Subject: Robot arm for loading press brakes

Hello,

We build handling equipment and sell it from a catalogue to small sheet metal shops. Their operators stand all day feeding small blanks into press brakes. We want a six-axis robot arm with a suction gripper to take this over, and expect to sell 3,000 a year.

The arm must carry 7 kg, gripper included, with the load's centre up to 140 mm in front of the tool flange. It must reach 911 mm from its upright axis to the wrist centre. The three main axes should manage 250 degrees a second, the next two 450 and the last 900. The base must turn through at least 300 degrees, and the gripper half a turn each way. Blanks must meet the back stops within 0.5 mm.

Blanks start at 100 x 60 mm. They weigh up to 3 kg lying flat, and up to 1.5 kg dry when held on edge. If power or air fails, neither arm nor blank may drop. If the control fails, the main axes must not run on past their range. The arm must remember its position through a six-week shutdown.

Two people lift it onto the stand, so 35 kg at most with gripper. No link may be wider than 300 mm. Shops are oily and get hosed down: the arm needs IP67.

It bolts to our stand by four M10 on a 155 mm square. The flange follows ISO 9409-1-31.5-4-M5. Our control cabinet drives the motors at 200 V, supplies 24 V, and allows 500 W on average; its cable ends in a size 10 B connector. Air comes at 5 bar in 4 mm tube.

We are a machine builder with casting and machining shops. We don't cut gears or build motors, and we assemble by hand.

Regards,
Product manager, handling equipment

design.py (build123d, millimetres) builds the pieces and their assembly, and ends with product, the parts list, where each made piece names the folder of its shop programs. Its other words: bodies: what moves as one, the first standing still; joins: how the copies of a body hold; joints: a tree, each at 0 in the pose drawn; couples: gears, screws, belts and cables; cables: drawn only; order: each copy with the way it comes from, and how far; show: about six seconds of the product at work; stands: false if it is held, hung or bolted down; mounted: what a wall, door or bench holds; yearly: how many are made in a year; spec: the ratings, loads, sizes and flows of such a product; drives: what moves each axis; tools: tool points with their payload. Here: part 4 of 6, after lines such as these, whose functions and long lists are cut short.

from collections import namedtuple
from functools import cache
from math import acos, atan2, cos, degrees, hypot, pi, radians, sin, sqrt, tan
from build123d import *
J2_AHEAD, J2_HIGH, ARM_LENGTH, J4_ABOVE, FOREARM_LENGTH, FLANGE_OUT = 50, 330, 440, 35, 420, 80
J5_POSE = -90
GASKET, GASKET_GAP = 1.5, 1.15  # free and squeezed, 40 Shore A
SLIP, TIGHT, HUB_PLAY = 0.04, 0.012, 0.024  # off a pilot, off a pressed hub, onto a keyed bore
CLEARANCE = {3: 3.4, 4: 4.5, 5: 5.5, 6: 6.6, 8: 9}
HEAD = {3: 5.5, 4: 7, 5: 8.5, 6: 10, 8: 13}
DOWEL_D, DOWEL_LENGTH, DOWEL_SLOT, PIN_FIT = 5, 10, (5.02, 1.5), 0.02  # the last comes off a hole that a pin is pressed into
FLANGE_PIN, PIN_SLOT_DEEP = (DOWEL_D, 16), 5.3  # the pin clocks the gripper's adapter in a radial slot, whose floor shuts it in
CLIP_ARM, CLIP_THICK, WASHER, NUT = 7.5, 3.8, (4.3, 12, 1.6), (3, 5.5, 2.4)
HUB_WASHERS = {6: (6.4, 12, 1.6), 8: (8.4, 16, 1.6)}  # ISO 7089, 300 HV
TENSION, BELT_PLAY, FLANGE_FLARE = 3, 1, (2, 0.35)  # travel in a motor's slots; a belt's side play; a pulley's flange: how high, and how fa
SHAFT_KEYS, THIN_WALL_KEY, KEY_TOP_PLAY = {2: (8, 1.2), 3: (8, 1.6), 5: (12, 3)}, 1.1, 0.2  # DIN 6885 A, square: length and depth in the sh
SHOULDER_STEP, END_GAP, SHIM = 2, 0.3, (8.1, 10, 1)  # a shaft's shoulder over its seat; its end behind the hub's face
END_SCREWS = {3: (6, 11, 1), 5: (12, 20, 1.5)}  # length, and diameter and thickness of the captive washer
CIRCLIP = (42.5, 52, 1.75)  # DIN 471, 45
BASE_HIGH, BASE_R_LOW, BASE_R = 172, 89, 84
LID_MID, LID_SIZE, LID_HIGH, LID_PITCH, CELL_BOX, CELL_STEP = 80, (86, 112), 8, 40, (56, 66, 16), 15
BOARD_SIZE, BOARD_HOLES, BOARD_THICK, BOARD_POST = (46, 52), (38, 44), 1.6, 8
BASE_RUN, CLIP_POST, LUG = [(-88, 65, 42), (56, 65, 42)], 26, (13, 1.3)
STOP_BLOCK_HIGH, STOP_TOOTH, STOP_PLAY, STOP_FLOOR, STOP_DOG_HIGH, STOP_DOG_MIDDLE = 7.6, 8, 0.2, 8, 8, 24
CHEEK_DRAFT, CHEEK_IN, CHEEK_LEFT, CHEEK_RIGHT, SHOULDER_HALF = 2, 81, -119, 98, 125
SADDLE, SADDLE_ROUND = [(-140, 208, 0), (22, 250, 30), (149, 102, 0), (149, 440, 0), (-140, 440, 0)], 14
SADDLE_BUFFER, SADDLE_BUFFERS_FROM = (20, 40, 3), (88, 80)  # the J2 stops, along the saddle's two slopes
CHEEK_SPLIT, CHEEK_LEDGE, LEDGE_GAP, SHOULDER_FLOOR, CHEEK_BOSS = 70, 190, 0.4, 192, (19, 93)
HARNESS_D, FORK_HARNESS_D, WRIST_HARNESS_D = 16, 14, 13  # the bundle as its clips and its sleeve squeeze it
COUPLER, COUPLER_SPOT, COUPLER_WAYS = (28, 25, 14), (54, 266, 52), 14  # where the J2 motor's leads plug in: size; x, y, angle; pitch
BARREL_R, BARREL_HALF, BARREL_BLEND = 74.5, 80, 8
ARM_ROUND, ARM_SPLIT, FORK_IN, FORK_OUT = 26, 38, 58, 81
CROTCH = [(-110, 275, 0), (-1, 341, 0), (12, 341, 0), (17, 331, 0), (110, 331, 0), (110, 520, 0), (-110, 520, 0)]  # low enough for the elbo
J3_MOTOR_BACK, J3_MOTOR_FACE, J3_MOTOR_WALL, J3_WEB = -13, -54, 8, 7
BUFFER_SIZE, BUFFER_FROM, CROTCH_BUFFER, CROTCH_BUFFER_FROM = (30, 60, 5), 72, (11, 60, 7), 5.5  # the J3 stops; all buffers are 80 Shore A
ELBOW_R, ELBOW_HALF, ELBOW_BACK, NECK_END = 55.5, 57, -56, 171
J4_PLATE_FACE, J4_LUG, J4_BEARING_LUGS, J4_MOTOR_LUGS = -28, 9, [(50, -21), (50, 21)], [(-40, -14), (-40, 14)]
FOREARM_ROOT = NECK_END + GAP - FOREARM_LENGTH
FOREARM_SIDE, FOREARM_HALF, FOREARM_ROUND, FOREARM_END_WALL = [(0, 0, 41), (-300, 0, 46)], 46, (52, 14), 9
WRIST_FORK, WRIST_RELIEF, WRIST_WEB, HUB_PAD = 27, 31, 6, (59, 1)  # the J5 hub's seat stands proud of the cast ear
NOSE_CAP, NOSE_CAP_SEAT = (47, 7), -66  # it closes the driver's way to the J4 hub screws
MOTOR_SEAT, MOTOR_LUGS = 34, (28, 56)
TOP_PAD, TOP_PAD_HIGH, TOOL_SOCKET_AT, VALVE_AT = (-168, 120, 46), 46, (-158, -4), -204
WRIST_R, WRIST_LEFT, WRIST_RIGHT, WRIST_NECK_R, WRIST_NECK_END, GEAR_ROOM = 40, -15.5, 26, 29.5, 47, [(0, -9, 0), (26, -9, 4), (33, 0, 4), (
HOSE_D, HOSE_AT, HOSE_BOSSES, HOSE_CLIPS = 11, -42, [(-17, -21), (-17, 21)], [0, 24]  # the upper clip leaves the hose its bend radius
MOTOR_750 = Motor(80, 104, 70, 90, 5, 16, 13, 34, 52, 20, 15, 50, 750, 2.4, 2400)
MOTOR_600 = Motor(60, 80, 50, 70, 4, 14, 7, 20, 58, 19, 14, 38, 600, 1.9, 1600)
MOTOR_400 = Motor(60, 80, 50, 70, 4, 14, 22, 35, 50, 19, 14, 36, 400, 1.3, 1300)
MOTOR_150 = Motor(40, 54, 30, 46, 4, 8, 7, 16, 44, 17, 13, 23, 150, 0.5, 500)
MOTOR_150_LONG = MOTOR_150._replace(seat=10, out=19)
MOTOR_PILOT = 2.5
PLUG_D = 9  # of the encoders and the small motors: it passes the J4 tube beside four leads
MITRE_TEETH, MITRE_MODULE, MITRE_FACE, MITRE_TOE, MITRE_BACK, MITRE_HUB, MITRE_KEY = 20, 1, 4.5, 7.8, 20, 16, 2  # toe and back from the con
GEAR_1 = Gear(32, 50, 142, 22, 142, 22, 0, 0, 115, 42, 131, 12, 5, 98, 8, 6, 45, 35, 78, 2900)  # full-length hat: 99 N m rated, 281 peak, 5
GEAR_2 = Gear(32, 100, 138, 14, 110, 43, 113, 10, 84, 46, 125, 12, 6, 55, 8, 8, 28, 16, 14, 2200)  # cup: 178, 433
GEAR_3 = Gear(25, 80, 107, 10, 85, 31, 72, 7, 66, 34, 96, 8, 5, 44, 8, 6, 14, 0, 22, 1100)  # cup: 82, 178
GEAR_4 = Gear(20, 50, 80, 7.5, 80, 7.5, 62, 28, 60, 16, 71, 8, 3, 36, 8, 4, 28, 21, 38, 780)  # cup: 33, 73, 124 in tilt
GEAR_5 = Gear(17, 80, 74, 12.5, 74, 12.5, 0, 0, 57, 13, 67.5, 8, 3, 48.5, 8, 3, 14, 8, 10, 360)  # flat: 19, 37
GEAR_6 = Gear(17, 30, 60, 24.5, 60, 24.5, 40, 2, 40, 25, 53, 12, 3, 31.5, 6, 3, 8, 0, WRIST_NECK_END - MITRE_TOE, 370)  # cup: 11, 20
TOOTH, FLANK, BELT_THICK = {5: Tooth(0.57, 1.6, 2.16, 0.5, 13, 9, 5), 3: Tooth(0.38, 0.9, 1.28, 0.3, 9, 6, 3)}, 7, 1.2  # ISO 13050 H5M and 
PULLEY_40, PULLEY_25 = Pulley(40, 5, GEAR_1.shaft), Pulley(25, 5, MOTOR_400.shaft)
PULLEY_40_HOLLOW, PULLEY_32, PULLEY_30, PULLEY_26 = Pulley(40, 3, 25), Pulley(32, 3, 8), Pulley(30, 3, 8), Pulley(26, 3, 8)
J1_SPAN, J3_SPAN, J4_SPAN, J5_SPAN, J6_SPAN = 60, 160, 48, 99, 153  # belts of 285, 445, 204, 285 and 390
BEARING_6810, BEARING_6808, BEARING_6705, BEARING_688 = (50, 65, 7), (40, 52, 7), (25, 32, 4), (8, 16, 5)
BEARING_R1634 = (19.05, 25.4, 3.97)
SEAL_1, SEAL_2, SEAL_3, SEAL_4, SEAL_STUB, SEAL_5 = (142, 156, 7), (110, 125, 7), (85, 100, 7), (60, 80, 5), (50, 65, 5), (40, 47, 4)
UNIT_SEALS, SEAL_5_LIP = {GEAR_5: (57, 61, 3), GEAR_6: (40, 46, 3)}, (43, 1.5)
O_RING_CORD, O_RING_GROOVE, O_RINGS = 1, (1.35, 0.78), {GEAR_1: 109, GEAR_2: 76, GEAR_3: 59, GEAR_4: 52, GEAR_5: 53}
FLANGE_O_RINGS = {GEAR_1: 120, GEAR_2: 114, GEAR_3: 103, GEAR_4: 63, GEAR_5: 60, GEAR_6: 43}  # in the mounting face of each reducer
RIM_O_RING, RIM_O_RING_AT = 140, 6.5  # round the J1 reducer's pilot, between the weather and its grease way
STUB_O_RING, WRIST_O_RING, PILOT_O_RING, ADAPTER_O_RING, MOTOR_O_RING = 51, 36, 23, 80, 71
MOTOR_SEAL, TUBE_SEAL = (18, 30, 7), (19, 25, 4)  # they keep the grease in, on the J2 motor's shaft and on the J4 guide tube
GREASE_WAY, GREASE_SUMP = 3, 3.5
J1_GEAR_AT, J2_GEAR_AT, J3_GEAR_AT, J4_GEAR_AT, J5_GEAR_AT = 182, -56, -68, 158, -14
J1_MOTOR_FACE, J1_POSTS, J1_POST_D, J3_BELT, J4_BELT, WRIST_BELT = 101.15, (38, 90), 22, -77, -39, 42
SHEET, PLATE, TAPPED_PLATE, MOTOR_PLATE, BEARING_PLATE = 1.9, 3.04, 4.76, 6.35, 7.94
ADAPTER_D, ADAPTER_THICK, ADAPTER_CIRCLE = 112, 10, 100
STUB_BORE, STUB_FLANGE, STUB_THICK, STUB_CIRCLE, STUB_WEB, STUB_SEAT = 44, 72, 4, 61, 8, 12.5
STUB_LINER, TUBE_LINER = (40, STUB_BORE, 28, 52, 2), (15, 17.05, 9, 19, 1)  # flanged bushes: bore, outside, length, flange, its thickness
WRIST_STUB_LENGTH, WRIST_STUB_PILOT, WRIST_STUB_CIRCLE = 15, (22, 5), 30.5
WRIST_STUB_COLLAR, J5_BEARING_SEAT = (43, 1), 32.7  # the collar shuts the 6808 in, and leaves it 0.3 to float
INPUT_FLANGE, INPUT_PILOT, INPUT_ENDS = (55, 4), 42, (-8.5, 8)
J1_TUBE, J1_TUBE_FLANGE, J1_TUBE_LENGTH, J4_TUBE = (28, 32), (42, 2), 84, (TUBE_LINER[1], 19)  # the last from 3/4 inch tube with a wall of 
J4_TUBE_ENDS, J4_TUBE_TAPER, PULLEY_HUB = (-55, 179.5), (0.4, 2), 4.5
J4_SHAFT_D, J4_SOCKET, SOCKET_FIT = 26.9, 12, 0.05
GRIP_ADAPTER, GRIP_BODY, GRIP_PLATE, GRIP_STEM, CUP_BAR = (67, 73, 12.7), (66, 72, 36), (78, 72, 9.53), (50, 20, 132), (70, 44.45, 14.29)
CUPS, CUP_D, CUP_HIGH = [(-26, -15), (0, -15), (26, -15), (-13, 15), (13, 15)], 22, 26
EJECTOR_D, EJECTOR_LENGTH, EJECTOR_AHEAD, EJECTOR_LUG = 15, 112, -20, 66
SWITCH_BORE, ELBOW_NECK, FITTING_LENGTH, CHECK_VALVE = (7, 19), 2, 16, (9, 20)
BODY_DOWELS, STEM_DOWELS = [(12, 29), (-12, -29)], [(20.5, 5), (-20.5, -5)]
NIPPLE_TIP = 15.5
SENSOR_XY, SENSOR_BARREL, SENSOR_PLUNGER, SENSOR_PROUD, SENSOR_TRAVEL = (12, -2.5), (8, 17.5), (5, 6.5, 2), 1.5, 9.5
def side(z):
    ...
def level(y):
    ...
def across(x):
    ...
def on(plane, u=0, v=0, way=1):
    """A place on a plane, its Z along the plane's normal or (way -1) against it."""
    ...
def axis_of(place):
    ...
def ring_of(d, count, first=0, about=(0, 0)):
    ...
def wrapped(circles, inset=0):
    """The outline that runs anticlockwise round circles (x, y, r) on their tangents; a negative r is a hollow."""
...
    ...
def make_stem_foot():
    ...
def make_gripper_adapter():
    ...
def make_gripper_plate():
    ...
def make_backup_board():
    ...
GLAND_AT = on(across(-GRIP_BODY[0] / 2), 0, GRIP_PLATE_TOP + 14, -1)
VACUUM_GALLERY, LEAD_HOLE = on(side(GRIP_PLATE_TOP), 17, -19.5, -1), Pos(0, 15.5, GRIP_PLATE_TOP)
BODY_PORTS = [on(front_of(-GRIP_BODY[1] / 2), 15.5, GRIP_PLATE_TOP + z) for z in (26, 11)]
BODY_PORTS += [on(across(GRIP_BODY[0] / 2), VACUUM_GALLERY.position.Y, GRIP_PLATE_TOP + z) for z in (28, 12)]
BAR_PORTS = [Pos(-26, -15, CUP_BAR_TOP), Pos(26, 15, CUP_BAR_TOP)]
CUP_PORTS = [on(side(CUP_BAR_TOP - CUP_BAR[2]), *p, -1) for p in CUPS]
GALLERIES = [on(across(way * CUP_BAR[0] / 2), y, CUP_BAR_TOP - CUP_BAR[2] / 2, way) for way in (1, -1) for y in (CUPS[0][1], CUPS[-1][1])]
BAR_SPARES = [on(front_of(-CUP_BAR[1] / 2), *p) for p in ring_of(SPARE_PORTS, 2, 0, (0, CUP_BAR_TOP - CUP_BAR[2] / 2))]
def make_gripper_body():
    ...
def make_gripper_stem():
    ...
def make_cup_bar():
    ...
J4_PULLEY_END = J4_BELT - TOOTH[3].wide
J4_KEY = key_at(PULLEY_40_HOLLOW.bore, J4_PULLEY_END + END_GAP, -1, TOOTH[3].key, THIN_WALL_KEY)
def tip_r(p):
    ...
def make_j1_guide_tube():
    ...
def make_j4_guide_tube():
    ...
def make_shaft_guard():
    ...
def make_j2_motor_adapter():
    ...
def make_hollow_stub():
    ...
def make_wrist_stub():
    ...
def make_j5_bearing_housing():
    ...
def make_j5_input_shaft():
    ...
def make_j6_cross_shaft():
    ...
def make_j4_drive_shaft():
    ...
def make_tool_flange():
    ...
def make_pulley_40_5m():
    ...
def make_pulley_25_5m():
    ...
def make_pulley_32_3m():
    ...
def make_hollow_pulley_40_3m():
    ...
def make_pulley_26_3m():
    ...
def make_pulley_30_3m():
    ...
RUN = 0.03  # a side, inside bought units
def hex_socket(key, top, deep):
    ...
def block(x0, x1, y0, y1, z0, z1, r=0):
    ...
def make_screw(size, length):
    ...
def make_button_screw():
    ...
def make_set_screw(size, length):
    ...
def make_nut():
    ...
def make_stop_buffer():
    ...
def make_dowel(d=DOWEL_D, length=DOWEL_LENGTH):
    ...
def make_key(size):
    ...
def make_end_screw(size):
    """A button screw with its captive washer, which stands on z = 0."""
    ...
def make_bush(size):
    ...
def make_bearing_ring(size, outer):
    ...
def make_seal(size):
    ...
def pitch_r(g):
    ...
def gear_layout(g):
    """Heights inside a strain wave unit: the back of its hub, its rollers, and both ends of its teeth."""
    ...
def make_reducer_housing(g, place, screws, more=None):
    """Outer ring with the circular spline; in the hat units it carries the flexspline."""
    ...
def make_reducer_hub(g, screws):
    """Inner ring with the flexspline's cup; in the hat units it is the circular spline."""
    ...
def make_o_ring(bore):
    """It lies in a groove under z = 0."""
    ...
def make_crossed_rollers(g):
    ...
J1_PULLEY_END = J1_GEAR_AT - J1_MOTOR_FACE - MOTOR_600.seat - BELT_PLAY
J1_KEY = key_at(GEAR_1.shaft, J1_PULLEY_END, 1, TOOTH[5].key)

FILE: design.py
def make_wave_generator(g):
    hub, _, z0, z1 = gear_layout(g)
    stout = g.shaft + SHOULDER_STEP
    with BuildPart() as part:
        add(tube(0, 2 * (pitch_r(g) - 0.6 - RUN), z0, z1))
        add([Pos(*p) * tube(0, GREASE_WAY, z0, z1) for p in ring_of(2 * pitch_r(g) - 9, 6)], mode=Mode.SUBTRACT)  # the gaps between its balls
        if g is GEAR_1:
            add([tube(0, stout, 2, J1_PULLEY_END - TOOTH[5].wide), tube(0, g.shaft, z1, g.out)])
            add([tube(0, g.bore, 0, g.out), tube(*CIRCLIP[:2], J1_PULLEY_END, J1_PULLEY_END + CIRCLIP[2] + 0.1)], mode=Mode.SUBTRACT)
            machine([key_slot(J1_KEY, TOOTH[5].key)])
        elif g is GEAR_2:
            size = key_size(g.bore)
            add(tube(0, g.shaft, z1, g.out))
            add(tube(0, g.bore + HUB_PLAY, z0, g.out), mode=Mode.SUBTRACT)
            machine([Keyway(Pos(0, 0, z0), size, g.bore / 2 + size - SHAFT_KEYS[size][1] + KEY_TOP_PLAY, g.out - z0)])
        elif g is GEAR_3:
            add([tube(0, stout, TOOTH[5].wide - g.out, hub - 0.5), tube(0, g.shaft, END_GAP - g.out, z0)])
            machine(keyed_end(g.shaft, -g.out, -1))
        elif g is GEAR_4:
            add(tube(0, stout, -g.out, hub - 0.5))
            add(shaped(tube(0, g.bore, -g.out, 0), tube(0, BEARING_6705[0], -g.out, J4_SOCKET + TUBE_SEAL[2] - g.out)), mode=Mode.SUBTRACT)
        elif g is GEAR_5:
            add(tube(0, g.bore + SHOULDER_STEP, z1, g.out + 0.5))
            add(tube(0, g.bore - TIGHT, 0, 20), mode=Mode.SUBTRACT)
        else:
            add([tube(0, stout, MITRE_BACK + SHIM[2] - WRIST_NECK_END, hub - 0.5), tube(0, g.shaft, END_GAP - g.out, z0)])
            machine(keyed_end(g.shaft, -g.out, -1, MITRE_KEY))
    return part.part


@cache
def make_stator(m):
    with BuildPart() as part:
        with BuildSketch():
            Rectangle(m.frame, m.frame)
            Circle(m.corners / 2, mode=Mode.INTERSECT)
        extrude(amount=-m.stator)
        add(tube(0, m.pilot - SLIP, 0, MOTOR_PILOT))
        if m is MOTOR_750:
            add(tube(0, MOTOR_SEAL[1], MOTOR_PILOT - MOTOR_SEAL[2], MOTOR_PILOT), mode=Mode.SUBTRACT)
        add([tube(0, m.shaft + SHOULDER_STEP + 2 * RUN, -m.stator, 3), tube(0, m.rotor + 1, 4 - m.stator, -7)], mode=Mode.SUBTRACT)
        add([Pos(*p) * tube(0, m.screw, -10, 0) for p in ring_of(m.circle, 4, 45)], mode=Mode.SUBTRACT)
    return part.part


@cache
def make_rotor(m):
    with BuildPart() as part:
        add(tube(0, m.shaft, -m.stator - m.brake - 6, m.out - END_GAP))
        add(tube(0, m.shaft + SHOULDER_STEP, 0.5 - m.stator, m.seat))
        add([tube(0, m.rotor, 4.1 - m.stator, -7.1), tube(0, m.rotor, -m.stator - 4, -m.stator - 1)])
        machine(keyed_end(m.shaft, m.out))
    return part.part


def encoder_r(m):
    return min(0.35 * m.frame, 22)


def socket_of(m, encoder, way=1):
    """The mouth of a motor's keyed socket: signals on the encoder; power and brake on the brake, lying across it on the small motors."""
    if encoder:
        return on(across(encoder_r(m) + 5), 0, -m.stator - m.brake - m.encoder / 2)
    if m.frame == MOTOR_150.frame:
        return on(level(way * 8), m.frame / 2 + 4, m.stator + m.brake / 2, way)
    return on(across(m.frame / 2 + 2.5), 0, -m.stator - m.brake / 2)


@cache
def make_brake(m):
    back, mouth = -m.stator - m.brake, socket_of(m, False)
    socket = shaped(tube(0, PLUG_D, -16, 0), block(-10, 0, -3, 3, -12, -4)) if m.frame == MOTOR_150.frame else tube(0, PLUG_D + 4, -9, 0)
    return shaped(tube(0, m.frame - 8, back, -m.stator), mouth * socket,
                  less=[tube(0, m.shaft + 1, back, 0), tube(0, m.rotor + 1, -m.stator - 4.2, -m.stator - 0.8)])


@cache
def make_encoder(m):
    front, r = -m.stator - m.brake, encoder_r(m)
    return shaped(revolved(rounded([(0, front - m.encoder, 0), (r, front - m.encoder, 2), (r, front, 0), (0, front, 0)])),
                  socket_of(m, True) * tube(0, PLUG_D, -8, 0), less=[tube(0, m.shaft + 1, front - 7, front)])


def make_belt(a, b, span):
    loop = lambda grown: wrapped([(0, 0, tip_r(a)), (span, 0, tip_r(b))], -grown)
    return cut_from(plate_of(loop(BELT_THICK), TOOTH[a.pitch].belt, openings=[loop(0.02)]))  # teeth left off


@cache
def make_mitre_gear():
    """Its cone's tip is the origin. Points of a tooth are (depth along the cone, height over it, width)."""
    m, cone = MITRE_MODULE, MITRE_TEETH * MITRE_MODULE / sqrt(2)
    at = lambda f, h, w=0: ((cone + h) * f / sqrt(2), w * f, (cone - h) * f / sqrt(2))
    toe, involute = 1 - MITRE_FACE / cone, lambda a: tan(a) - a
    flank = []
    for h in (-1.25 * m, -0.8 * m, -0.4 * m, 0, 0.5 * m, 1.2 * m):
        half = (pi * m / 4 + 0.06) / cone - involute(radians(20)) + involute(acos(min(cone * cos(radians(20)) / (cone + h), 1)))
        flank.append(((cone + h) * cos(half) - cone, (cone + h) * sin(half)))
    gap = Solid.make_loft([Wire.make_polygon([at(f, h, w) for h, w in flank] + [at(f, h, -w) for h, w in flank[::-1]]) for f in (toe - 0.05, 1.05)], True)
    heel, tip = at(1, -2.8 * m)[::2], (sqrt(2) * cone * toe - MITRE_TOE, MITRE_TOE)
    with BuildPart() as part:
        add(turned([(4.015, tip[1]), tip, at(toe, m)[::2], at(1, m)[::2], heel, (MITRE_HUB / 2, MITRE_BACK), (4.015, MITRE_BACK)]))
        add([Rot(0, 0, 360 * k / MITRE_TEETH) * gap for k in range(MITRE_TEETH)], mode=Mode.SUBTRACT)
        machine([Keyway(Pos(0, 0, MITRE_TOE), MITRE_KEY, GEAR_6.shaft / 2 + MITRE_KEY - SHAFT_KEYS[MITRE_KEY][1] + KEY_TOP_PLAY, MITRE_BACK - MITRE_TOE)])
    return part.part


@cache
def make_ring(size):
    return tube(*size[:2], 0, size[2])


def make_circlip():
    return shaped(make_ring(CIRCLIP), less=[block(-CIRCLIP[1], 0, -2, 2, 0, CIRCLIP[2])])


@cache
def make_spacer():
    return tube(5.3, J1_POST_D, 0, J1_PLATE_SCREWS.grip - MOTOR_PLATE)


def make_clip_post():
    return tube(3.2, 7, 0, CLIP_POST)


def make_robot_connector():
    with BuildPart() as part:
        add([block(-46.5, 46.5, -21.5, 21.5, 0, 5, 4), block(-36.5, 36.5, -21.5, 21.5, 5, 29, 5), block(-31, 31, -16, 16, -TAPPED_PLATE, 0)])
        add(block(-33, 33, -18, 18, 20, 29, 3), mode=Mode.SUBTRACT)
        add([Pos(x, y) * tube(0, 2, 20, 27) for x in range(-27, 28, 9) for y in range(-12, 13, 6)])
        for way in (0, 180):
            add([Rot(0, 0, way) * b for b in (block(20, 32, -23, -21.5, 14, 38), block(20, 32, 21.5, 23, 14, 38), block(28, 40, -23, 23, 36, 39))])
        add([Pos(*p) * tube(0, CLEARANCE[4], 0, 5) for p in CONNECTOR_SCREWS.points], mode=Mode.SUBTRACT)
    return part.part


CELLS_AT = [Pos(way * 25.15, CELL_STEP * (k - 1.5), 9 - CELL_BOX[2]) * Rot(0, -90 * way, 0) for k, way in enumerate((1, -1, 1, -1))]


def make_battery_box():
    wide, high, deep = CELL_BOX
    with BuildPart() as part:
        add([block(-wide / 2, wide / 2, -high / 2, high / 2, -deep, 2, 2), block(-8, 8, -high / 2 - 12, high / 2 + 12, 0, 2, 3)])
        add([Pos(*p) * tube(3, 7, -deep - BOARD_POST, -deep) for p in BOARD_SCREWS.points])
        add([block(-25.2, 25.2, -30, 30, 11.9 - deep, 2), *(p * tube(0, 14.7, -0.05, 50.35) for p in CELLS_AT)], mode=Mode.SUBTRACT)
        add([Pos(*p) * tube(0, CLEARANCE[3], 0, 2) for p in CELL_BOX_SCREWS.points], mode=Mode.SUBTRACT)
    return part.part


@cache
def make_cell():
    return turned(broken([(0, 0), (7.15, 0), (7.15, 49.1), (2.55, 49.1), (2.55, 50.3), (0, 50.3)], 0.4))


@cache
def make_fitting():
    return shaped(turned([(1, -3.5), (2.5, -3.5), (2.5, 0), (4, 0), (4, 13), (3, 13), (3, 14.5), (4.3, 14.5), (4.3, FITTING_LENGTH), (2, FITTING_LENGTH), (2, 6),
                          (1, 6)]), shaped(hex_socket(8, 4, 4), less=[tube(0, 2, 0, 4)]))


def elbow_nose(neck):
    return on(across(15), 0, neck + 9)


@cache
def make_elbow_fitting(neck):
    return shaped(turned([(0, -4), (2.5, -4), (2.5, 0), (4, 0), (4, neck + 1), (6, neck + 1), (6, neck + 17), (0, neck + 17)]),
                  elbow_nose(neck) * tube(0, 9, -15, 0),
                  less=[tube(0, 2, -4, neck + 11), elbow_nose(neck) * tube(0, 2.5, -17, 0)])


@cache
def make_plug():
    return shaped(turned(broken([(0, -5), (2.5, -5), (2.5, 0), (4.2, 0), (4.2, 2.5), (0, 2.5)])), less=[hex_socket(3, 2.5, 2)])


LUG_END = Pos(4, 0, 0.6) * Rot(0, 50, 0) * Pos(-1.4, 0, LUG[0] - 3)


@cache
def make_earth_lug():
    return shaped(tube(4.3, 9, 0, LUG[1]), LUG_END * block(0.9, 1.9, -2, 2, 2.6 - LUG[0], -4), LUG_END * tube(0, 4.4, -5, 0))


def make_air_inlet():
    return shaped(turned([(2, -16), (5.2, -16), (5.2, -10), (6, -10), (6, 0), (5.2, 0), (5.2, 14), (2, 14)]), shaped(hex_socket(14, 4, 4), less=[tube(0, 4, 0, 4)]))


def make_nose_cap():
    r, wide = NOSE_CAP[0] / 2, NOSE_CAP[1]
    return turned(broken([(0, wide - 2), (r - 2.5, wide - 2), (r - 2.5, 0), (r, 0), (r, wide), (0, wide)]))


def make_harness_sleeve():
    return make_bush((WRIST_HARNESS_D, J4_TUBE[0], 14, 23, 2))


COUPLER_ENDS = {(way, lead): on(across(way * COUPLER[0] / 2), lead * COUPLER_WAYS / 2, COUPLER[2] / 2 + 1, way) for way in (1, -1) for lead in (1, -1)}


def make_j2_connector():
    long, wide, _ = COUPLER
    return shaped(block(2 - long / 2, long / 2 - 2, -wide / 2, wide / 2, 0, COUPLER_SCREWS.grip, 2), [COUPLER_ENDS[1, lead] * tube(0, PLUG_D + 3, -long, 0) for lead in (1, -1)],
                  less=[[Pos(*p) * shaped(tube(0, CLEARANCE[3], 0, 20), tube(0, HEAD[3] + 0.5, COUPLER_SCREWS.grip, 20)) for p in COUPLER_SCREWS.points]])


def make_valve_block():
    long, wide, high = VALVE_SIZE
    return shaped(block(-long / 2, long / 2, -wide / 2, wide / 2, -high / 2, 0, 2),
                  [block(-long / 2, long / 2, y - 5, y + 5, -high, -high / 2) for _, y in VALVE_PORTS],
                  less=[[Pos(*p) * tube(0, d, -8, 0) for d, points in ((4, VALVE_SCREWS.points), (5, VALVE_PORTS)) for p in points]])


TOOL_PLUG = Rot(0, 0, 45) * on(across(24), 0, 25)


def make_tool_connector():
    return shaped(turned([(0, -8), (8, -8), (8, 0), (10, 0), (10, 3), (8, 3), (8, 12), (0, 12)]), block(-7.5, 7.5, -7.5, 7.5, 12, 37, 2),
                  TOOL_PLUG * tube(0, 14, -24, 0))


@cache
def make_clip(d):
    eye = on(front_of(5), -d / 2 - CLIP_ARM, d / 2 + 2)
    return shaped(eye * tube(0, d + 3.8, 0, 10), block(-d / 2 - CLIP_ARM, 5, -5, 5, 0, CLIP_THICK),
                  less=[eye * tube(0, d, 0, 10), tube(0, CLEARANCE[3], 0, 5)])


def make_hose_gland():
    return shaped(turned([(0, -8), (8, -8), (8, 0), (10, 0), (10, 14), (7.5, 28), (0, 28)]), hex_socket(21, 5, 5), less=[tube(0, HOSE_D + 0.4, -8, 28)])


def make_ejector():
    lug, front = -EJECTOR_LUG, -GRIP_STEM[1] / 2
    return shaped(Pos(0, EJECTOR_AHEAD) * turned(broken([(0, -EJECTOR_LENGTH - 8), (5, -EJECTOR_LENGTH - 8), (5, lug - 24), (EJECTOR_D / 2, lug - 24),
                                                         (EJECTOR_D / 2, -8), (0, -8)], 1)),
                  block(-16, 16, front - EJECTOR_SCREWS.grip, front, lug - 5, lug + 5), block(-8.5, 8.5, EJECTOR_AHEAD - 9, front, lug - 5, lug + 5, 2),
                  [p * tube(0, 8, -12, 0) for p in EJECTOR_PORTS],
                  less=[[Pos(0, 0, -STEM_TOP) * p * tube(0, CLEARANCE[3], 0, 5) for p in EJECTOR_SCREWS.places], EJECTOR_PORTS[1] * tube(0, 5, -5, 0)])


def make_check_valve():
    r, long = CHECK_VALVE[0] / 2, CHECK_VALVE[1]
    return turned([(0, -3.5), (2.5, -3.5), (2.5, 0), (r, 0), (r, long - 3), (3, long - 3), (3, long - 1.5), (r, long - 1.5), (r, long), (2, long), (2, 10), (0, 10)])


def make_vacuum_switch():
    return shaped(block(-7, 7, -10, 10, 0, SWITCH_SCREWS[0].grip, 4), on(front_of(0), 0, SWITCH_BORE[0]) * tube(0, 7, -SWITCH_BORE[1], SWITCH_BORE[1]),
                  less=[tube(0, CLEARANCE[3], 0, 12)])


PLUNGER_COLLAR = SENSOR_BARREL[1] - 4 - SENSOR_PLUNGER[2]


def make_sheet_sensor():
    (d, long), (stem, collar, thick), holes = SENSOR_BARREL, SENSOR_PLUNGER, [flat_on(SENSOR_AT, p) for p in SENSOR_SCREWS.places]
    return shaped(block(holes[1][0] - 3.5, 5, holes[1][1] - 4, d / 2 + 0.5, 0, SENSOR_SCREWS.grip, 2), tube(0, d, 0, long),
                  less=[tube(0, stem + 2 * RUN, PLUNGER_COLLAR, long), tube(0, collar + 2 * RUN, PLUNGER_COLLAR - SENSOR_TRAVEL, PLUNGER_COLLAR + thick),
                        [Pos(*p) * tube(0, CLEARANCE[3], 0, SENSOR_SCREWS.grip) for p in holes]])


def make_sensor_plunger():
    (stem, collar, thick), back, tip = SENSOR_PLUNGER, PLUNGER_COLLAR, CUP_HIGH + SENSOR_PROUD
    return revolved(rounded([(0, back, 0), (collar / 2, back, 0), (collar / 2, back + thick, 0), (stem / 2, back + thick, 0), (stem / 2, tip, 1.5), (0, tip, 0)]))


@cache
def make_suction_cup():
    r = CUP_D / 2
    bellows = turned([(4, 10), (r - 2, 10), (r, 12), (r, 13), (r - 3, 15.5), (r, 18), (r, 19), (r - 3, 21.5), (r, CUP_HIGH - 0.5), (r, CUP_HIGH), (r - 1, CUP_HIGH),
                      (r - 4.5, 21.5), (r - 4.5, 14), (4, 14)])
    rib = prism(rounded([(r - 4, 21.7, 0), (r - 1.2, 25.2, 0), (r - 4, 25.2, 0)]), front_of(0.4), 0.8)  # inside the lip, for oiled sheet
    return shaped(bellows, [Rot(0, 0, 45 * k) * rib for k in range(8)])


@cache
def make_cup_nipple():
    return shaped(turned([(0, -3.5), (2.5, -3.5), (2.5, 0), (5, 0), (5, 7), (7.5, 7), (7.5, 10), (4.1, 10), (4.1, 14), (4.7, 14), (3.8, NIPPLE_TIP), (0, NIPPLE_TIP)]),
                  hex_socket(12, 6, 6),
                  less=[tube(0, 2.5, -4, 16)])


EJECTOR_PORTS = [on(across(14), EJECTOR_AHEAD, z) for z in (-24, -42)]
ELBOW_FITTINGS = [p * Rot(0, 0, turn) for p, turn in zip(BODY_PORTS[2:], (180, -90))]


# ======== Belt stages, keys and end screws

Stage = namedtuple("Stage", "driver driven motor_pulley input_pulley belt span")


def stage(link, motor, driver, driven, face, target, span):
    """Two pulleys and their belt. face: how far the driven pulley begins from the motor's flange; target: a place on the driven shaft."""
    wide, belt = TOOTH[driver.pitch].wide, TOOTH[driver.pitch].belt
    x, y = flat_on(motor, target)
    line = link * motor * Rot(0, 0, degrees(atan2(y, x)))
    turn = degrees(atan2(*tuple(Plane(motor.inverse() * target).x_dir)[1::-1]))
    return Stage(driver, driven, link * motor * Pos(0, 0, face - BELT_PLAY), link * motor * Pos(x, y, face + wide) * Rot(0, 0, turn) * OVER,
                 line * Pos(0, 0, face + (wide - belt - BELT_PLAY) / 2), span)


J4_AXIS = on(across(0), J4_ABOVE, 0)
STAGES = {1: stage(BASE, J1_MOTOR, PULLEY_25, PULLEY_40, MOTOR_600.seat + BELT_PLAY, J1_GEAR, J1_SPAN),
          3: stage(ARM, J3_MOTOR, PULLEY_25, PULLEY_25, J3_MOTOR_FACE - J3_BELT, J3_GEAR, J3_SPAN),
          4: stage(ELBOW, J4_MOTOR, PULLEY_32, PULLEY_40_HOLLOW, J4_PLATE_FACE - J4_BELT, J4_GEAR, J4_SPAN),
          5: stage(FOREARM, J5_MOTOR, PULLEY_32, PULLEY_26, WRIST_BELT - MOTOR_SEAT, J5_GEAR, J5_SPAN),
          6: stage(FOREARM, J6_MOTOR, PULLEY_26, PULLEY_30, WRIST_BELT - MOTOR_SEAT, Rot(0, 0, J5_POSE), J6_SPAN)}
MITRES_AT = [WRIST, WRIST * on(across(0)) * Rot(0, 0, 180 / MITRE_TEETH)]
MITRE_ENDS = [place * on(side(MITRE_TOE), way=-1) for place in MITRES_AT]
MOTORS = {1: (MOTOR_600, BASE * J1_MOTOR), 2: (MOTOR_750, ARM * J2_MOTOR), 3: (MOTOR_400, ARM * J3_MOTOR),
          4: (MOTOR_150_LONG, ELBOW * J4_MOTOR), 5: (MOTOR_150, FOREARM * J5_MOTOR), 6: (MOTOR_150, FOREARM * J6_MOTOR)}
GEARS = {1: (GEAR_1, BASE * J1_GEAR, J1_HUB), 2: (GEAR_2, ARM * J2_GEAR, J2_HUB), 3: (GEAR_3, ARM * J3_GEAR, J3_HUB),
         4: (GEAR_4, ELBOW * J4_GEAR, J4_HUB), 5: (GEAR_5, FOREARM * J5_GEAR, J5_HUB), 6: (GEAR_6, WRIST * J6_GEAR, J6_HUB)}
HUB_FACES = {k: place * Pos(0, 0, g.face) for k, (g, place, _) in GEARS.items()}
# Each turning body's keyed hub: its bore, and its outer face with Z pointing out. An end screw draws it against its shoulder
HUB_ENDS = {"J2 input" if k == 2 else f"J{k} rotor": (m.shaft, place * Pos(0, 0, m.out)) for k, (m, place) in MOTORS.items()}
HUB_ENDS |= {body: (STAGES[k].driven.bore, STAGES[k].input_pulley * OVER) for k, body in ((3, "J3 input"), (5, "J5 input"), (6, "J6 cross shaft"))}
END_SCREWS_AT = {size: {body: place for body, (d, place) in HUB_ENDS.items() if key_size(d) == size} for size in END_SCREWS}
KEYS_AT = {size: {body: place * key_at(HUB_ENDS[body][0], 0, 1, size) for body, place in END_SCREWS_AT[size].items()} for size in END_SCREWS}
KEYS_AT[5]["J1 input"], KEYS_AT[3]["J4 input"] = GEARS[1][1] * J1_KEY, ELBOW * J4_AXIS * J4_KEY
LINKS = {"base": BASE, "shoulder": SHOULDER, "upper arm": ARM, "elbow": ELBOW, "forearm": FOREARM, "wrist": WRIST, "tool": TOOL}

SCREWED = {
    "base": [HATCH_SCREWS, PANEL_SCREWS, CONNECTOR_SCREWS, PANEL_EARTH, BASE_EARTH, BASE_CLIP, LID_SCREWS, CELL_BOX_SCREWS, BOARD_SCREWS, J1_HUB, J1_MOTOR_SCREWS,
             J1_PLATE_SCREWS, STOP_SCREWS],
    "shoulder": [J1_RING, DOG_SCREWS, J2_HUB, CAP_SCREWS, CHEEK_SCREWS, CHEEK_INNER_SCREWS, CHEEK_MIDDLE_SCREW, J2_STUB_SCREWS, CHEEK_CLIP, CHEEK_EARTH,
                 COUPLER_SCREWS, SHOULDER_COVER_SCREWS],
    "upper arm": [J2_RING, J2_MOTOR_SCREWS, ADAPTER_SCREWS, ARM_SCREWS, J3_RING, J3_MOTOR_SCREWS, J3_STUB_SCREWS, FORK_CLIP, ARM_EARTH, *ARM_COVER_SCREWS.values()],
    "elbow": [J3_HUB, J4_RING, J4_MOTOR_SCREWS, J4_PLATE_SCREWS, J4_BEARING_SCREWS, BELT_GUARD_SCREWS, ELBOW_CLIP, ELBOW_PORT_SCREW, ELBOW_EARTH, DOME_SCREWS],
    "forearm": [J4_HUB, J5_HUB, J5_MOTOR_SCREWS, J6_MOTOR_SCREWS, J5_PLATE_SCREWS, J6_PLATE_SCREWS, *FOREARM_COVER_SCREWS, VALVE_SCREWS, BRACKET_SCREWS,
                CLIP_SCREWS, FOREARM_EARTH],
    "wrist": [J5_RING, WRIST_STUB_SCREWS, J6_RING],
    "tool": [J6_HUB, TOOL_SCREWS, GRIP_PLATE_SCREWS, STEM_TOP_SCREWS, CUP_BAR_SCREWS, EJECTOR_SCREWS, *SWITCH_SCREWS, GUARD_SCREW, FOOT_SCREWS, SENSOR_SCREWS]}
SCREW_PLACES = {}
for body, joints in SCREWED.items():
    for joint in joints:
        placed = SCREW_PLACES.setdefault((joint.size, joint.length), [])
        joint.names = [f"Screw M{joint.size}x{joint.length}, nylon patch-{len(placed) + k + 1}" for k in range(len(joint.heads))]
        joint.way = axis_of(LINKS[body] * joint.heads[0])
        placed += [LINKS[body] * head for head in joint.heads]


def screws(size, length):
    return [place * make_screw(size, length) for place in SCREW_PLACES[size, length]]


def on_slope(outline, k, far):
    """A place on the side of an outline that begins at its corner k."""
    (x0, y0, _), (x1, y1, _) = outline[k:k + 2]
    return Pos(x0, y0) * Rot(0, 0, degrees(atan2(y1 - y0, x1 - x0))) * on(level(0), far, 0)


BUFFER_AT, CROTCH_BUFFER_AT = ARM * on_slope(CROTCH, 0, BUFFER_FROM), ARM * on_slope(CROTCH, 2, CROTCH_BUFFER_FROM)
SADDLE_BUFFERS_AT = [SHOULDER * on_slope(SADDLE, k, far) for k, far in enumerate(SADDLE_BUFFERS_FROM)]
STUBS_AT = [SHOULDER * J2_STUB, ARM * J3_STUB]
STUB_SEATS = [ARM * Pos(0, 0, BARREL_HALF - STUB_SEAT), ELBOW * Pos(0, 0, ELBOW_HALF - STUB_SEAT)]
SMALL_BEARINGS = [place * Pos(0, 0, z) for place, (z0, z1) in ((FOREARM * J5_INPUT, INPUT_ENDS), (WRIST * WRIST_STUB, (-WRIST_STUB_PILOT[1], WRIST_STUB_LENGTH)))
                  for z in (z0, z1 - BEARING_688[2])]
# Each mitre gear slides on its key, and its end screw draws it against a shim, picked from 0.8 to 1.2 in steps of 0.05 to set the mesh
SHIMS_AT = [place * Pos(0, 0, WRIST_BELT - SHIM[2]) for place in (FOREARM * OVER, WRIST)] + [place * Pos(0, 0, MITRE_BACK) for place in MITRES_AT]
J4_COLLAR = (BEARING_6705[0] + 0.1, BEARING_6705[0] + SHOULDER_STEP, J4_BEARING_FACE - BEARING_6705[2] - J4_BELT)
J4_BEARING, J5_BEARING = ELBOW * J4_AXIS * Pos(0, 0, J4_BEARING_FACE - BEARING_6705[2]), FOREARM * Pos(0, 0, J5_BEARING_SEAT)
VALVE_FACE, TOOL_SOCKET = FOREARM * VALVE * Pos(0, 0, -VALVE_DEEP), FOREARM * on(level(TOP_PAD_HIGH), *TOOL_SOCKET_AT)
EARTH_LUGS = [link * stud.places[0] for link, stud in ((BASE, PANEL_EARTH), (BASE, BASE_EARTH), (SHOULDER, CHEEK_EARTH), (ARM, ARM_EARTH), (ELBOW, ELBOW_EARTH),
                                                       (FOREARM, FOREARM_EARTH))]
PLUGS_AT = [*(WRIST * place for place in GREASE_PLUGS_AT), SHOULDER * J1_GREASE, SHOULDER * J2_GREASE, ARM * J3_GREASE, ELBOW * J4_GREASE,
            BASE * J1_RELIEF, SHOULDER * J2_RELIEF, ARM * J3_RELIEF, ELBOW * J4_RELIEF]
BY_CORD = Pos(0, 0, O_RING_GROOVE[1] - O_RING_CORD / 2)  # places an O-ring by the middle of its cord
TUBE_BEARING = ELBOW * J4_AXIS * Pos(0, 0, J4_PULLEY_END - PULLEY_HUB)
DOWELS_AT = [link * Pos(*p, z) for link, z, points in ((SHOULDER, CHEEK_SPLIT, CHEEK_DOWELS), (ARM, ARM_SPLIT, ARM_DOWELS)) for p in points]
DOWELS_AT += [BASE * J1_HUB.dowel, SHOULDER * J2_HUB.dowel, ELBOW * J3_HUB.dowel, FOREARM * J4_HUB.dowel]
DOWELS_AT += [TOOL * Pos(*p, z) for z, points in ((GRIP_BODY_TOP, BODY_DOWELS), (GRIP_PLATE_TOP, BODY_DOWELS), (STEM_TOP, STEM_DOWELS), (CUP_BAR_TOP, STEM_DOWELS))
              for p in points]

if __name__ == "__main__":
    assembly = Compound(children=[
        BASE * make_base(),  # Base-1
        BASE * HATCH_AT * IN_REBATE * make_bottom_gasket(),  # Bottom gasket-1
        BASE * HATCH_AT * make_bottom_plate(),  # Bottom plate-1
        BASE * PANEL_AT * IN_REBATE * make_connector_gasket(),  # Connector gasket-1
        BASE * PANEL_AT * make_connector_plate(),  # Connector plate-1
        BASE * SOCKET_AT * make_robot_connector(),  # Robot connector-1
        BASE * VENT_AT * make_plug(),  # Vent-1
        BASE * LID_AT * make_battery_box(),  # Battery box-1
        *[BASE * LID_AT * place * make_cell() for place in CELLS_AT],  # Cell
        BASE * BOARD_AT * make_backup_board(),  # Backup board-1
        BASE * LID_AT * make_lid_gasket(),  # Lid gasket-1
        BASE * LID_AT * make_battery_lid(),  # Battery lid-1
        BASE * J1_MOTOR * make_j1_motor_plate(),  # J1 motor plate-1
        *[BASE * place * make_spacer() for place in J1_PLATE_SCREWS.places],  # Spacer
        SHOULDER * make_shoulder_housing(),  # Shoulder housing-1
        SHOULDER * on(level(J1_GEAR_AT)) * make_j1_guide_tube(),  # J1 guide tube-1
        SHOULDER * make_shoulder_cheek(),  # Shoulder cheek-1
        SHOULDER * SHOULDER_COVER_AT * make_shoulder_gasket(),  # Shoulder gasket-1
        SHOULDER * SHOULDER_COVER_AT * make_shoulder_cover(),  # Shoulder cover-1
        SHOULDER * CAP_AT * make_cap_gasket(),  # Cap gasket-1
        SHOULDER * CAP_AT * make_shoulder_cap(),  # Shoulder cap-1
        *[place * make_shoulder_buffer() for place in SADDLE_BUFFERS_AT],  # Shoulder buffer
        BASE * STOP_BLOCK_AT * make_stop_block(),  # Stop block-1
        BASE * STOP_BLOCK_AT * Pos(0, 0, STOP_BLOCK_HIGH) * make_stop_buffer(),  # Stop buffer-1
        SHOULDER * STOP_DOG_AT * make_stop_dog(),  # Stop dog-1
        SHOULDER * COUPLER_AT * make_j2_connector(),  # J2 connector-1
        *[place * make_hollow_stub() for place in STUBS_AT],  # Hollow stub
        *[place * make_o_ring(STUB_O_RING) for place in STUBS_AT],  # Stub O-ring
        *[place * Pos(0, 0, STUB_THICK) * make_bush(STUB_LINER) for place in STUBS_AT],  # Stub liner
        ARM * make_upper_arm(),  # Upper arm-1
        ARM * make_upper_arm_side(),  # Upper arm side-1
        ARM * J2_MOTOR * make_j2_motor_adapter(),  # J2 motor adapter-1
        ARM * J2_MOTOR * Pos(0, 0, ADAPTER_THICK + O_RING_GROOVE[0] / 2) * BY_CORD * make_o_ring(ADAPTER_O_RING),  # Adapter O-ring-1
        ARM * J2_MOTOR * OVER * make_o_ring(MOTOR_O_RING),  # Motor O-ring-1
        ARM * J2_MOTOR * Pos(0, 0, MOTOR_PILOT - MOTOR_SEAL[2]) * make_seal(MOTOR_SEAL),  # J2 input seal-1
        *[ARM * Pos(0, 0, z) * make_arm_gasket() for z in (FORK_OUT, -FORK_OUT - GASKET)],  # Arm gasket
        ARM * make_arm_cover_right(),  # Arm cover right-1
        ARM * make_arm_cover_left(),  # Arm cover left-1
        BUFFER_AT * make_elbow_buffer(),  # Elbow buffer-1
        CROTCH_BUFFER_AT * make_crotch_buffer(),  # Crotch buffer-1
        ELBOW * make_elbow_housing(),  # Elbow housing-1
        ELBOW * DOME_AT * make_elbow_gasket(),  # Elbow gasket-1
        ELBOW * DOME_AT * make_elbow_cover(),  # Elbow cover-1
        ELBOW * J4_PLATE_AT * make_j4_motor_plate(),  # J4 motor plate-1
        ELBOW * J4_PLATE_AT * make_j4_bearing_plate(),  # J4 bearing plate-1
        ELBOW * J4_AXIS * make_shaft_guard(),  # Shaft guard-1
        ELBOW * BELT_GUARD_AT * make_belt_guard(),  # Belt guard-1
        ELBOW * ELBOW_CLIP.places[0] * make_clip(WRIST_HARNESS_D),  # Elbow clip-1
        ELBOW * ELBOW_CLIP.places[0] * Pos(0, 0, -SHEET) * OVER * make_nut(),  # Nut-1
        ELBOW * J4_GEAR * Pos(0, 0, J4_SOCKET - GEAR_4.out) * make_seal(TUBE_SEAL),  # J4 input seal-1
        ELBOW * J4_AXIS * make_j4_drive_shaft(),  # J4 drive shaft-1
        ELBOW * J4_AXIS * make_j4_guide_tube(),  # J4 guide tube-1
        ELBOW * J4_AXIS * Pos(0, 0, J4_BELT) * make_ring(J4_COLLAR),  # J4 spacer-1
        ELBOW * J4_AXIS * Pos(0, 0, J4_TUBE_ENDS[0]) * OVER * make_bush(TUBE_LINER),  # Tube liner-1
        FOREARM * on(across(FOREARM_ROOT + FOREARM_END_WALL)) * make_harness_sleeve(),  # Harness sleeve-1
        FOREARM * on(across(NOSE_CAP_SEAT)) * make_nose_cap(),  # Nose cap-1
        TUBE_BEARING * make_bearing_ring(BEARING_R1634, True),  # Bearing R1634 outer-1
        TUBE_BEARING * make_bearing_ring(BEARING_R1634, False),  # Bearing R1634 inner-1
        FOREARM * make_forearm(),  # Forearm-1
        *[FOREARM * place * make_forearm_gasket() for place in FOREARM_COVERS_AT],  # Forearm gasket
        *[FOREARM * place * make_forearm_cover() for place in FOREARM_COVERS_AT],  # Forearm cover
        *[FOREARM * place * make_wrist_motor_plate() for place in (J5_MOTOR, J6_MOTOR)],  # Wrist motor plate
        FOREARM * J5_INPUT * make_j5_bearing_housing(),  # J5 bearing housing-1
        FOREARM * OVER * make_j5_input_shaft(),  # J5 input shaft-1
        VALVE_FACE * make_valve_block(),  # Valve block-1
        VALVE_FACE * make_valve_gasket(),  # Valve gasket-1
        *[VALVE_FACE * Pos(*p) * make_elbow_fitting(VALVE_DEEP) for p in VALVE_PORTS],  # Air outlet
        TOOL_SOCKET * make_tool_connector(),  # Tool connector-1
        FOREARM * BRACKET_AT * make_hose_bracket(),  # Hose bracket-1
        *[FOREARM * place * make_clip(HOSE_D) for place in CLIP_SCREWS.places],  # Hose clip
        WRIST * make_wrist_housing(),  # Wrist housing-1
        *[place * make_plug() for place in PLUGS_AT],  # Grease plug
        WRIST * WRIST_STUB * make_wrist_stub(),  # Wrist stub-1
        WRIST * WRIST_STUB * OVER * make_o_ring(WRIST_O_RING),  # Wrist O-ring-1
        *[place * make_o_ring(PILOT_O_RING) for place in (WRIST * WRIST_STUB, HUB_FACES[4])],  # Pilot O-ring
        WRIST * make_j6_cross_shaft(),  # J6 cross shaft-1
        *[place * make_mitre_gear() for place in MITRES_AT],  # Mitre gear
        *[place * key_at(GEAR_6.shaft, 0, 1, MITRE_KEY) * make_key(MITRE_KEY) for place in MITRE_ENDS],  # Key 2
        *[place * make_ring(SHIM) for place in SHIMS_AT],  # Shim
        WRIST * FLANGE * make_tool_flange(),  # Tool flange-1
        TOOL * Pos(TOOL_DOWEL) * Pos(0, 0, -DOWEL_LENGTH / 2) * make_dowel(*FLANGE_PIN),  # Flange pin-1
        TOOL * Pos(0, 0, GRIP_BODY_TOP) * make_gripper_adapter(),  # Gripper adapter-1
        TOOL * Pos(0, 0, GRIP_PLATE_TOP) * make_gripper_body(),  # Gripper body-1
        TOOL * Pos(0, 0, STEM_TOP) * make_gripper_plate(),  # Gripper plate-1
        TOOL * GUARD_AT * make_tube_guard(),  # Tube guard-1
        TOOL * Pos(0, 0, CUP_BAR_TOP) * make_gripper_stem(),  # Gripper stem-1
        TOOL * FOOT_AT * make_stem_foot(),  # Stem foot-1
        TOOL * Pos(0, 0, CUP_BAR_TOP - CUP_BAR[2]) * make_cup_bar(),  # Cup bar-1
        TOOL * GLAND_AT * make_hose_gland(),  # Hose gland-1
        TOOL * Pos(0, 0, STEM_TOP) * make_ejector(),  # Ejector-1
        TOOL * Pos(0, 0, STEM_TOP) * EJECTOR_PORTS[1] * make_check_valve(),  # Check valve-1
        *[TOOL * p.places[0] * make_vacuum_switch() for p in SWITCH_SCREWS],  # Vacuum switch
        TOOL * SENSOR_AT * make_sheet_sensor(),  # Sheet sensor-1
        TOOL * SENSOR_AT * make_sensor_plunger(),  # Sensor plunger-1
        *[TOOL * place * make_cup_nipple() for place in CUP_PORTS],  # Cup nipple
        *[TOOL * place * make_suction_cup() for place in CUP_PORTS],  # Suction cup
        *[TOOL * place * make_set_screw(6, 5) for place in [*GALLERIES, VACUUM_GALLERY]],  # Gallery plug, nylon patch
        *[TOOL * place * make_fitting() for place in BODY_PORTS[:2] + BAR_PORTS],  # Fitting
        BASE * AIR_INLET_AT * make_air_inlet(),  # Air inlet-1
        *[place * make_earth_lug() for place in EARTH_LUGS],  # Earth lug
        *[TOOL * place * make_elbow_fitting(ELBOW_NECK) for place in ELBOW_FITTINGS],  # Elbow fitting
        *[place * make_clip(HARNESS_D) for place in (SHOULDER * CHEEK_CLIP.places[0], BASE * BASE_CLIP.places[0] * Pos(0, 0, CLIP_POST))],  # Harness clip
        ARM * FORK_CLIP.places[0] * make_clip(FORK_HARNESS_D),  # Fork clip-1
        BASE * BASE_CLIP.places[0] * make_clip_post(),  # Clip post-1
        MOTORS[1][1] * make_stator(MOTORS[1][0]),  # J1 stator-1
        MOTORS[1][1] * make_rotor(MOTORS[1][0]),  # J1 rotor-1
        MOTORS[1][1] * make_brake(MOTORS[1][0]),  # J1 brake-1
        MOTORS[1][1] * make_encoder(MOTORS[1][0]),  # J1 encoder-1
        GEARS[1][1] * make_reducer_housing(GEAR_1, J1_GEAR, J1_RING),  # J1 reducer housing-1
        GEARS[1][1] * OVER * make_o_ring(FLANGE_O_RINGS[GEAR_1]),  # J1 flange O-ring-1

        GEARS[1][1] * Pos(0, 0, RIM_O_RING_AT) * BY_CORD * make_o_ring(RIM_O_RING),  # J1 rim O-ring-1
        GEARS[1][1] * make_crossed_rollers(GEAR_1),  # J1 crossed roller bearing-1
        GEARS[1][1] * make_reducer_hub(GEAR_1, J1_HUB),  # J1 reducer hub-1
        HUB_FACES[1] * make_o_ring(O_RINGS[GEAR_1]),  # J1 O-ring-1
        GEARS[1][1] * make_wave_generator(GEAR_1),  # J1 wave generator-1
        STAGES[1].belt * make_belt(*STAGES[1][:2], J1_SPAN),  # J1 belt-1
        MOTORS[2][1] * make_stator(MOTORS[2][0]),  # J2 stator-1
        MOTORS[2][1] * make_rotor(MOTORS[2][0]),  # J2 rotor-1
        MOTORS[2][1] * make_brake(MOTORS[2][0]),  # J2 brake-1
        MOTORS[2][1] * make_encoder(MOTORS[2][0]),  # J2 encoder-1
        GEARS[2][1] * make_reducer_housing(GEAR_2, J2_GEAR, J2_RING, ADAPTER_SCREWS),  # J2 reducer housing-1
        GEARS[2][1] * OVER * make_o_ring(FLANGE_O_RINGS[GEAR_2]),  # J2 flange O-ring-1
        GEARS[2][1] * make_crossed_rollers(GEAR_2),  # J2 crossed roller bearing-1
        GEARS[2][1] * make_reducer_hub(GEAR_2, J2_HUB),  # J2 reducer hub-1
        HUB_FACES[2] * make_o_ring(O_RINGS[GEAR_2]),  # J2 O-ring-1
        GEARS[2][1] * Rot(0, 0, -90) * make_wave_generator(GEAR_2),  # J2 wave generator-1
        MOTORS[3][1] * make_stator(MOTORS[3][0]),  # J3 stator-1
        MOTORS[3][1] * make_rotor(MOTORS[3][0]),  # J3 rotor-1
        MOTORS[3][1] * make_brake(MOTORS[3][0]),  # J3 brake-1
        MOTORS[3][1] * make_encoder(MOTORS[3][0]),  # J3 encoder-1
        GEARS[3][1] * make_reducer_housing(GEAR_3, J3_GEAR, J3_RING),  # J3 reducer housing-1
        GEARS[3][1] * OVER * make_o_ring(FLANGE_O_RINGS[GEAR_3]),  # J3 flange O-ring-1
        GEARS[3][1] * make_crossed_rollers(GEAR_3),  # J3 crossed roller bearing-1
        GEARS[3][1] * make_reducer_hub(GEAR_3, J3_HUB),  # J3 reducer hub-1
        HUB_FACES[3] * make_o_ring(O_RINGS[GEAR_3]),  # J3 O-ring-1
        GEARS[3][1] * make_wave_generator(GEAR_3),  # J3 wave generator-1
        STAGES[3].belt * make_belt(*STAGES[3][:2], J3_SPAN),  # J3 belt-1
        MOTORS[4][1] * make_stator(MOTORS[4][0]),  # J4 stator-1
        MOTORS[4][1] * make_rotor(MOTORS[4][0]),  # J4 rotor-1
        MOTORS[4][1] * make_brake(MOTORS[4][0]),  # J4 brake-1
        MOTORS[4][1] * make_encoder(MOTORS[4][0]),  # J4 encoder-1
        GEARS[4][1] * make_reducer_housing(GEAR_4, J4_GEAR, J4_RING),  # J4 reducer housing-1
        GEARS[4][1] * OVER * make_o_ring(FLANGE_O_RINGS[GEAR_4]),  # J4 flange O-ring-1
        GEARS[4][1] * make_crossed_rollers(GEAR_4),  # J4 crossed roller bearing-1
        GEARS[4][1] * make_reducer_hub(GEAR_4, J4_HUB),  # J4 reducer hub-1
        HUB_FACES[4] * make_o_ring(O_RINGS[GEAR_4]),  # J4 O-ring-1
        GEARS[4][1] * make_wave_generator(GEAR_4),  # J4 wave generator-1
        STAGES[4].belt * make_belt(*STAGES[4][:2], J4_SPAN),  # J4 belt-1
        MOTORS[5][1] * make_stator(MOTORS[5][0]),  # J5 stator-1
        MOTORS[5][1] * make_rotor(MOTORS[5][0]),  # J5 rotor-1
        MOTORS[5][1] * make_brake(MOTORS[5][0]),  # J5 brake-1
        MOTORS[5][1] * make_encoder(MOTORS[5][0]),  # J5 encoder-1
        GEARS[5][1] * make_reducer_housing(GEAR_5, J5_GEAR, J5_RING),  # J5 reducer housing-1
        GEARS[5][1] * OVER * make_o_ring(FLANGE_O_RINGS[GEAR_5]),  # J5 flange O-ring-1
        GEARS[5][1] * make_crossed_rollers(GEAR_5),  # J5 crossed roller bearing-1
        GEARS[5][1] * make_reducer_hub(GEAR_5, J5_HUB),  # J5 reducer hub-1
        HUB_FACES[5] * make_o_ring(O_RINGS[GEAR_5]),  # J5 O-ring-1
        GEARS[5][1] * make_wave_generator(GEAR_5),  # J5 wave generator-1
        STAGES[5].belt * make_belt(*STAGES[5][:2], J5_SPAN),  # J5 belt-1
        MOTORS[6][1] * make_stator(MOTORS[6][0]),  # J6 stator-1
        MOTORS[6][1] * make_rotor(MOTORS[6][0]),  # J6 rotor-1
        MOTORS[6][1] * make_brake(MOTORS[6][0]),  # J6 brake-1
        MOTORS[6][1] * make_encoder(MOTORS[6][0]),  # J6 encoder-1
        GEARS[6][1] * make_reducer_housing(GEAR_6, J6_GEAR, J6_RING),  # J6 reducer housing-1
        GEARS[6][1] * OVER * make_o_ring(FLANGE_O_RINGS[GEAR_6]),  # J6 flange O-ring-1
        GEARS[6][1] * make_crossed_rollers(GEAR_6),  # J6 crossed roller bearing-1
        GEARS[6][1] * make_reducer_hub(GEAR_6, J6_HUB),  # J6 reducer hub-1
        GEARS[6][1] * Rot(0, 0, 180 / MITRE_TEETH) * make_wave_generator(GEAR_6),  # J6 wave generator-1
        STAGES[6].belt * make_belt(*STAGES[6][:2], J6_SPAN),  # J6 belt-1
        STAGES[1].input_pulley * make_pulley_40_5m(),  # Pulley 40 5M-1
        *[place * make_pulley_25_5m() for place in (STAGES[1].motor_pulley, STAGES[3].motor_pulley, STAGES[3].input_pulley)],  # Pulley 25 5M
        *[STAGES[k].motor_pulley * make_pulley_32_3m() for k in (4, 5)],  # Pulley 32 3M
        *[place * make_pulley_26_3m() for place in (STAGES[5].input_pulley, STAGES[6].motor_pulley)],  # Pulley 26 3M
        STAGES[4].input_pulley * make_hollow_pulley_40_3m(),  # Hollow pulley 40 3M-1
        STAGES[6].input_pulley * make_pulley_30_3m(),  # Pulley 30 3M-1
        *[place * make_bearing_ring(BEARING_6810, True) for place in STUB_SEATS],  # Bearing 6810 outer
        *[place * make_bearing_ring(BEARING_6810, False) for place in STUB_SEATS],  # Bearing 6810 inner
        J4_BEARING * make_bearing_ring(BEARING_6705, True),  # Bearing 6705 outer-1
        J4_BEARING * make_bearing_ring(BEARING_6705, False),  # Bearing 6705 inner-1
        J5_BEARING * make_bearing_ring(BEARING_6808, True),  # Bearing 6808 outer-1
        J5_BEARING * make_bearing_ring(BEARING_6808, False),  # Bearing 6808 inner-1
        *[place * make_bearing_ring(BEARING_688, True) for place in SMALL_BEARINGS],  # Bearing 688 outer
        *[place * make_bearing_ring(BEARING_688, False) for place in SMALL_BEARINGS],  # Bearing 688 inner
        BASE * on(level(BASE_HIGH - 1), way=-1) * make_seal(SEAL_1),  # J1 seal-1
        ARM * on(side(-CHEEK_IN - 1), way=-1) * make_seal(SEAL_2),  # J2 seal-1
        ELBOW * on(side(1 - ELBOW_HALF)) * make_seal(SEAL_3),  # J3 seal-1
        ELBOW * on(across(NECK_END), J4_ABOVE, 0, -1) * make_seal(SEAL_4),  # J4 seal-1
        FOREARM * on(side(WRIST_FORK + SEAL_5_LIP[1])) * make_seal(SEAL_5),  # J5 seal-1
        GEARS[5][1] * on(side(GEAR_5.front), way=-1) * make_seal(UNIT_SEALS[GEAR_5]),  # J5 hub seal-1
        GEARS[6][1] * on(side(GEAR_6.front), way=-1) * make_seal(UNIT_SEALS[GEAR_6]),  # J6 seal-1
        *[place * Pos(0, 0, STUB_SEAT) * OVER * make_seal(SEAL_STUB) for place in STUB_SEATS],  # Stub seal
        *[place * Pos(0, 0, -DOWEL_LENGTH / 2) * make_dowel() for place in DOWELS_AT],  # Dowel
        *[place * make_key(3) for place in KEYS_AT[3].values()],  # Key 3
        *[place * make_key(5) for place in KEYS_AT[5].values()],  # Key 5
        *[place * make_end_screw(3) for place in (*END_SCREWS_AT[3].values(), *MITRE_ENDS)],  # End screw M3, nylon patch
        *[place * make_end_screw(5) for place in END_SCREWS_AT[5].values()],  # End screw M5, nylon patch
        GEARS[1][1] * Pos(0, 0, J1_PULLEY_END) * make_circlip(),  # Circlip-1
        *[TOOL * place * make_set_screw(4, 4) for place in BAR_SPARES],  # Set screw M4, nylon patch
        *[ARM * place * Pos(0, 0, J3_MOTOR_WALL) * make_ring(WASHER) for place in J3_MOTOR_SCREWS.places],  # Washer
        *[SHOULDER * place * make_ring(HUB_WASHERS[8]) for place in J2_HUB.seats],  # Washer M8
        *[ELBOW * place * make_ring(HUB_WASHERS[6]) for place in J3_HUB.seats],  # Washer M6
        *screws(3, 8),  # Screw M3x8, nylon patch
        *screws(3, 10),  # Screw M3x10, nylon patch
        *screws(3, 16),  # Screw M3x16, nylon patch
        *screws(3, 25),  # Screw M3x25, nylon patch
        *screws(3, 35),  # Screw M3x35, nylon patch
        *screws(4, 6),  # Screw M4x6, nylon patch
        *screws(4, 10),  # Screw M4x10, nylon patch
        *screws(4, 12),  # Screw M4x12, nylon patch
        *screws(4, 16),  # Screw M4x16, nylon patch
        *screws(5, 10),  # Screw M5x10, nylon patch
        *screws(5, 12),  # Screw M5x12, nylon patch
        *screws(5, 14),  # Screw M5x14, nylon patch
        *screws(5, 16),  # Screw M5x16, nylon patch
        *screws(5, 20),  # Screw M5x20, nylon patch
        *screws(5, 30),  # Screw M5x30, nylon patch
        *screws(5, 35),  # Screw M5x35, nylon patch
        *screws(6, 8),  # Screw M6x8, nylon patch
        *screws(6, 16),  # Screw M6x16, nylon patch
        *screws(6, 20),  # Screw M6x20, nylon patch
        *screws(6, 25),  # Screw M6x25, nylon patch
        *screws(8, 20),  # Screw M8x20, nylon patch
        *[TOOL * place * make_button_screw() for place in GRIP_TOP_SCREWS.heads],  # Button screw, nylon patch
    ])


# ======== Cables, tubes and the hose: corners (body, point), rounded as far as their legs allow

def corners(body, *points):
    return [(body, (LINKS[body] * Pos(p)).position) for p in points]


def outlet(body, place, reach):
    """A lead's end at a place, and its first corner out along the place's Z."""
    return [(body, (place * Pos(0, 0, z)).position) for z in (0, reach)]
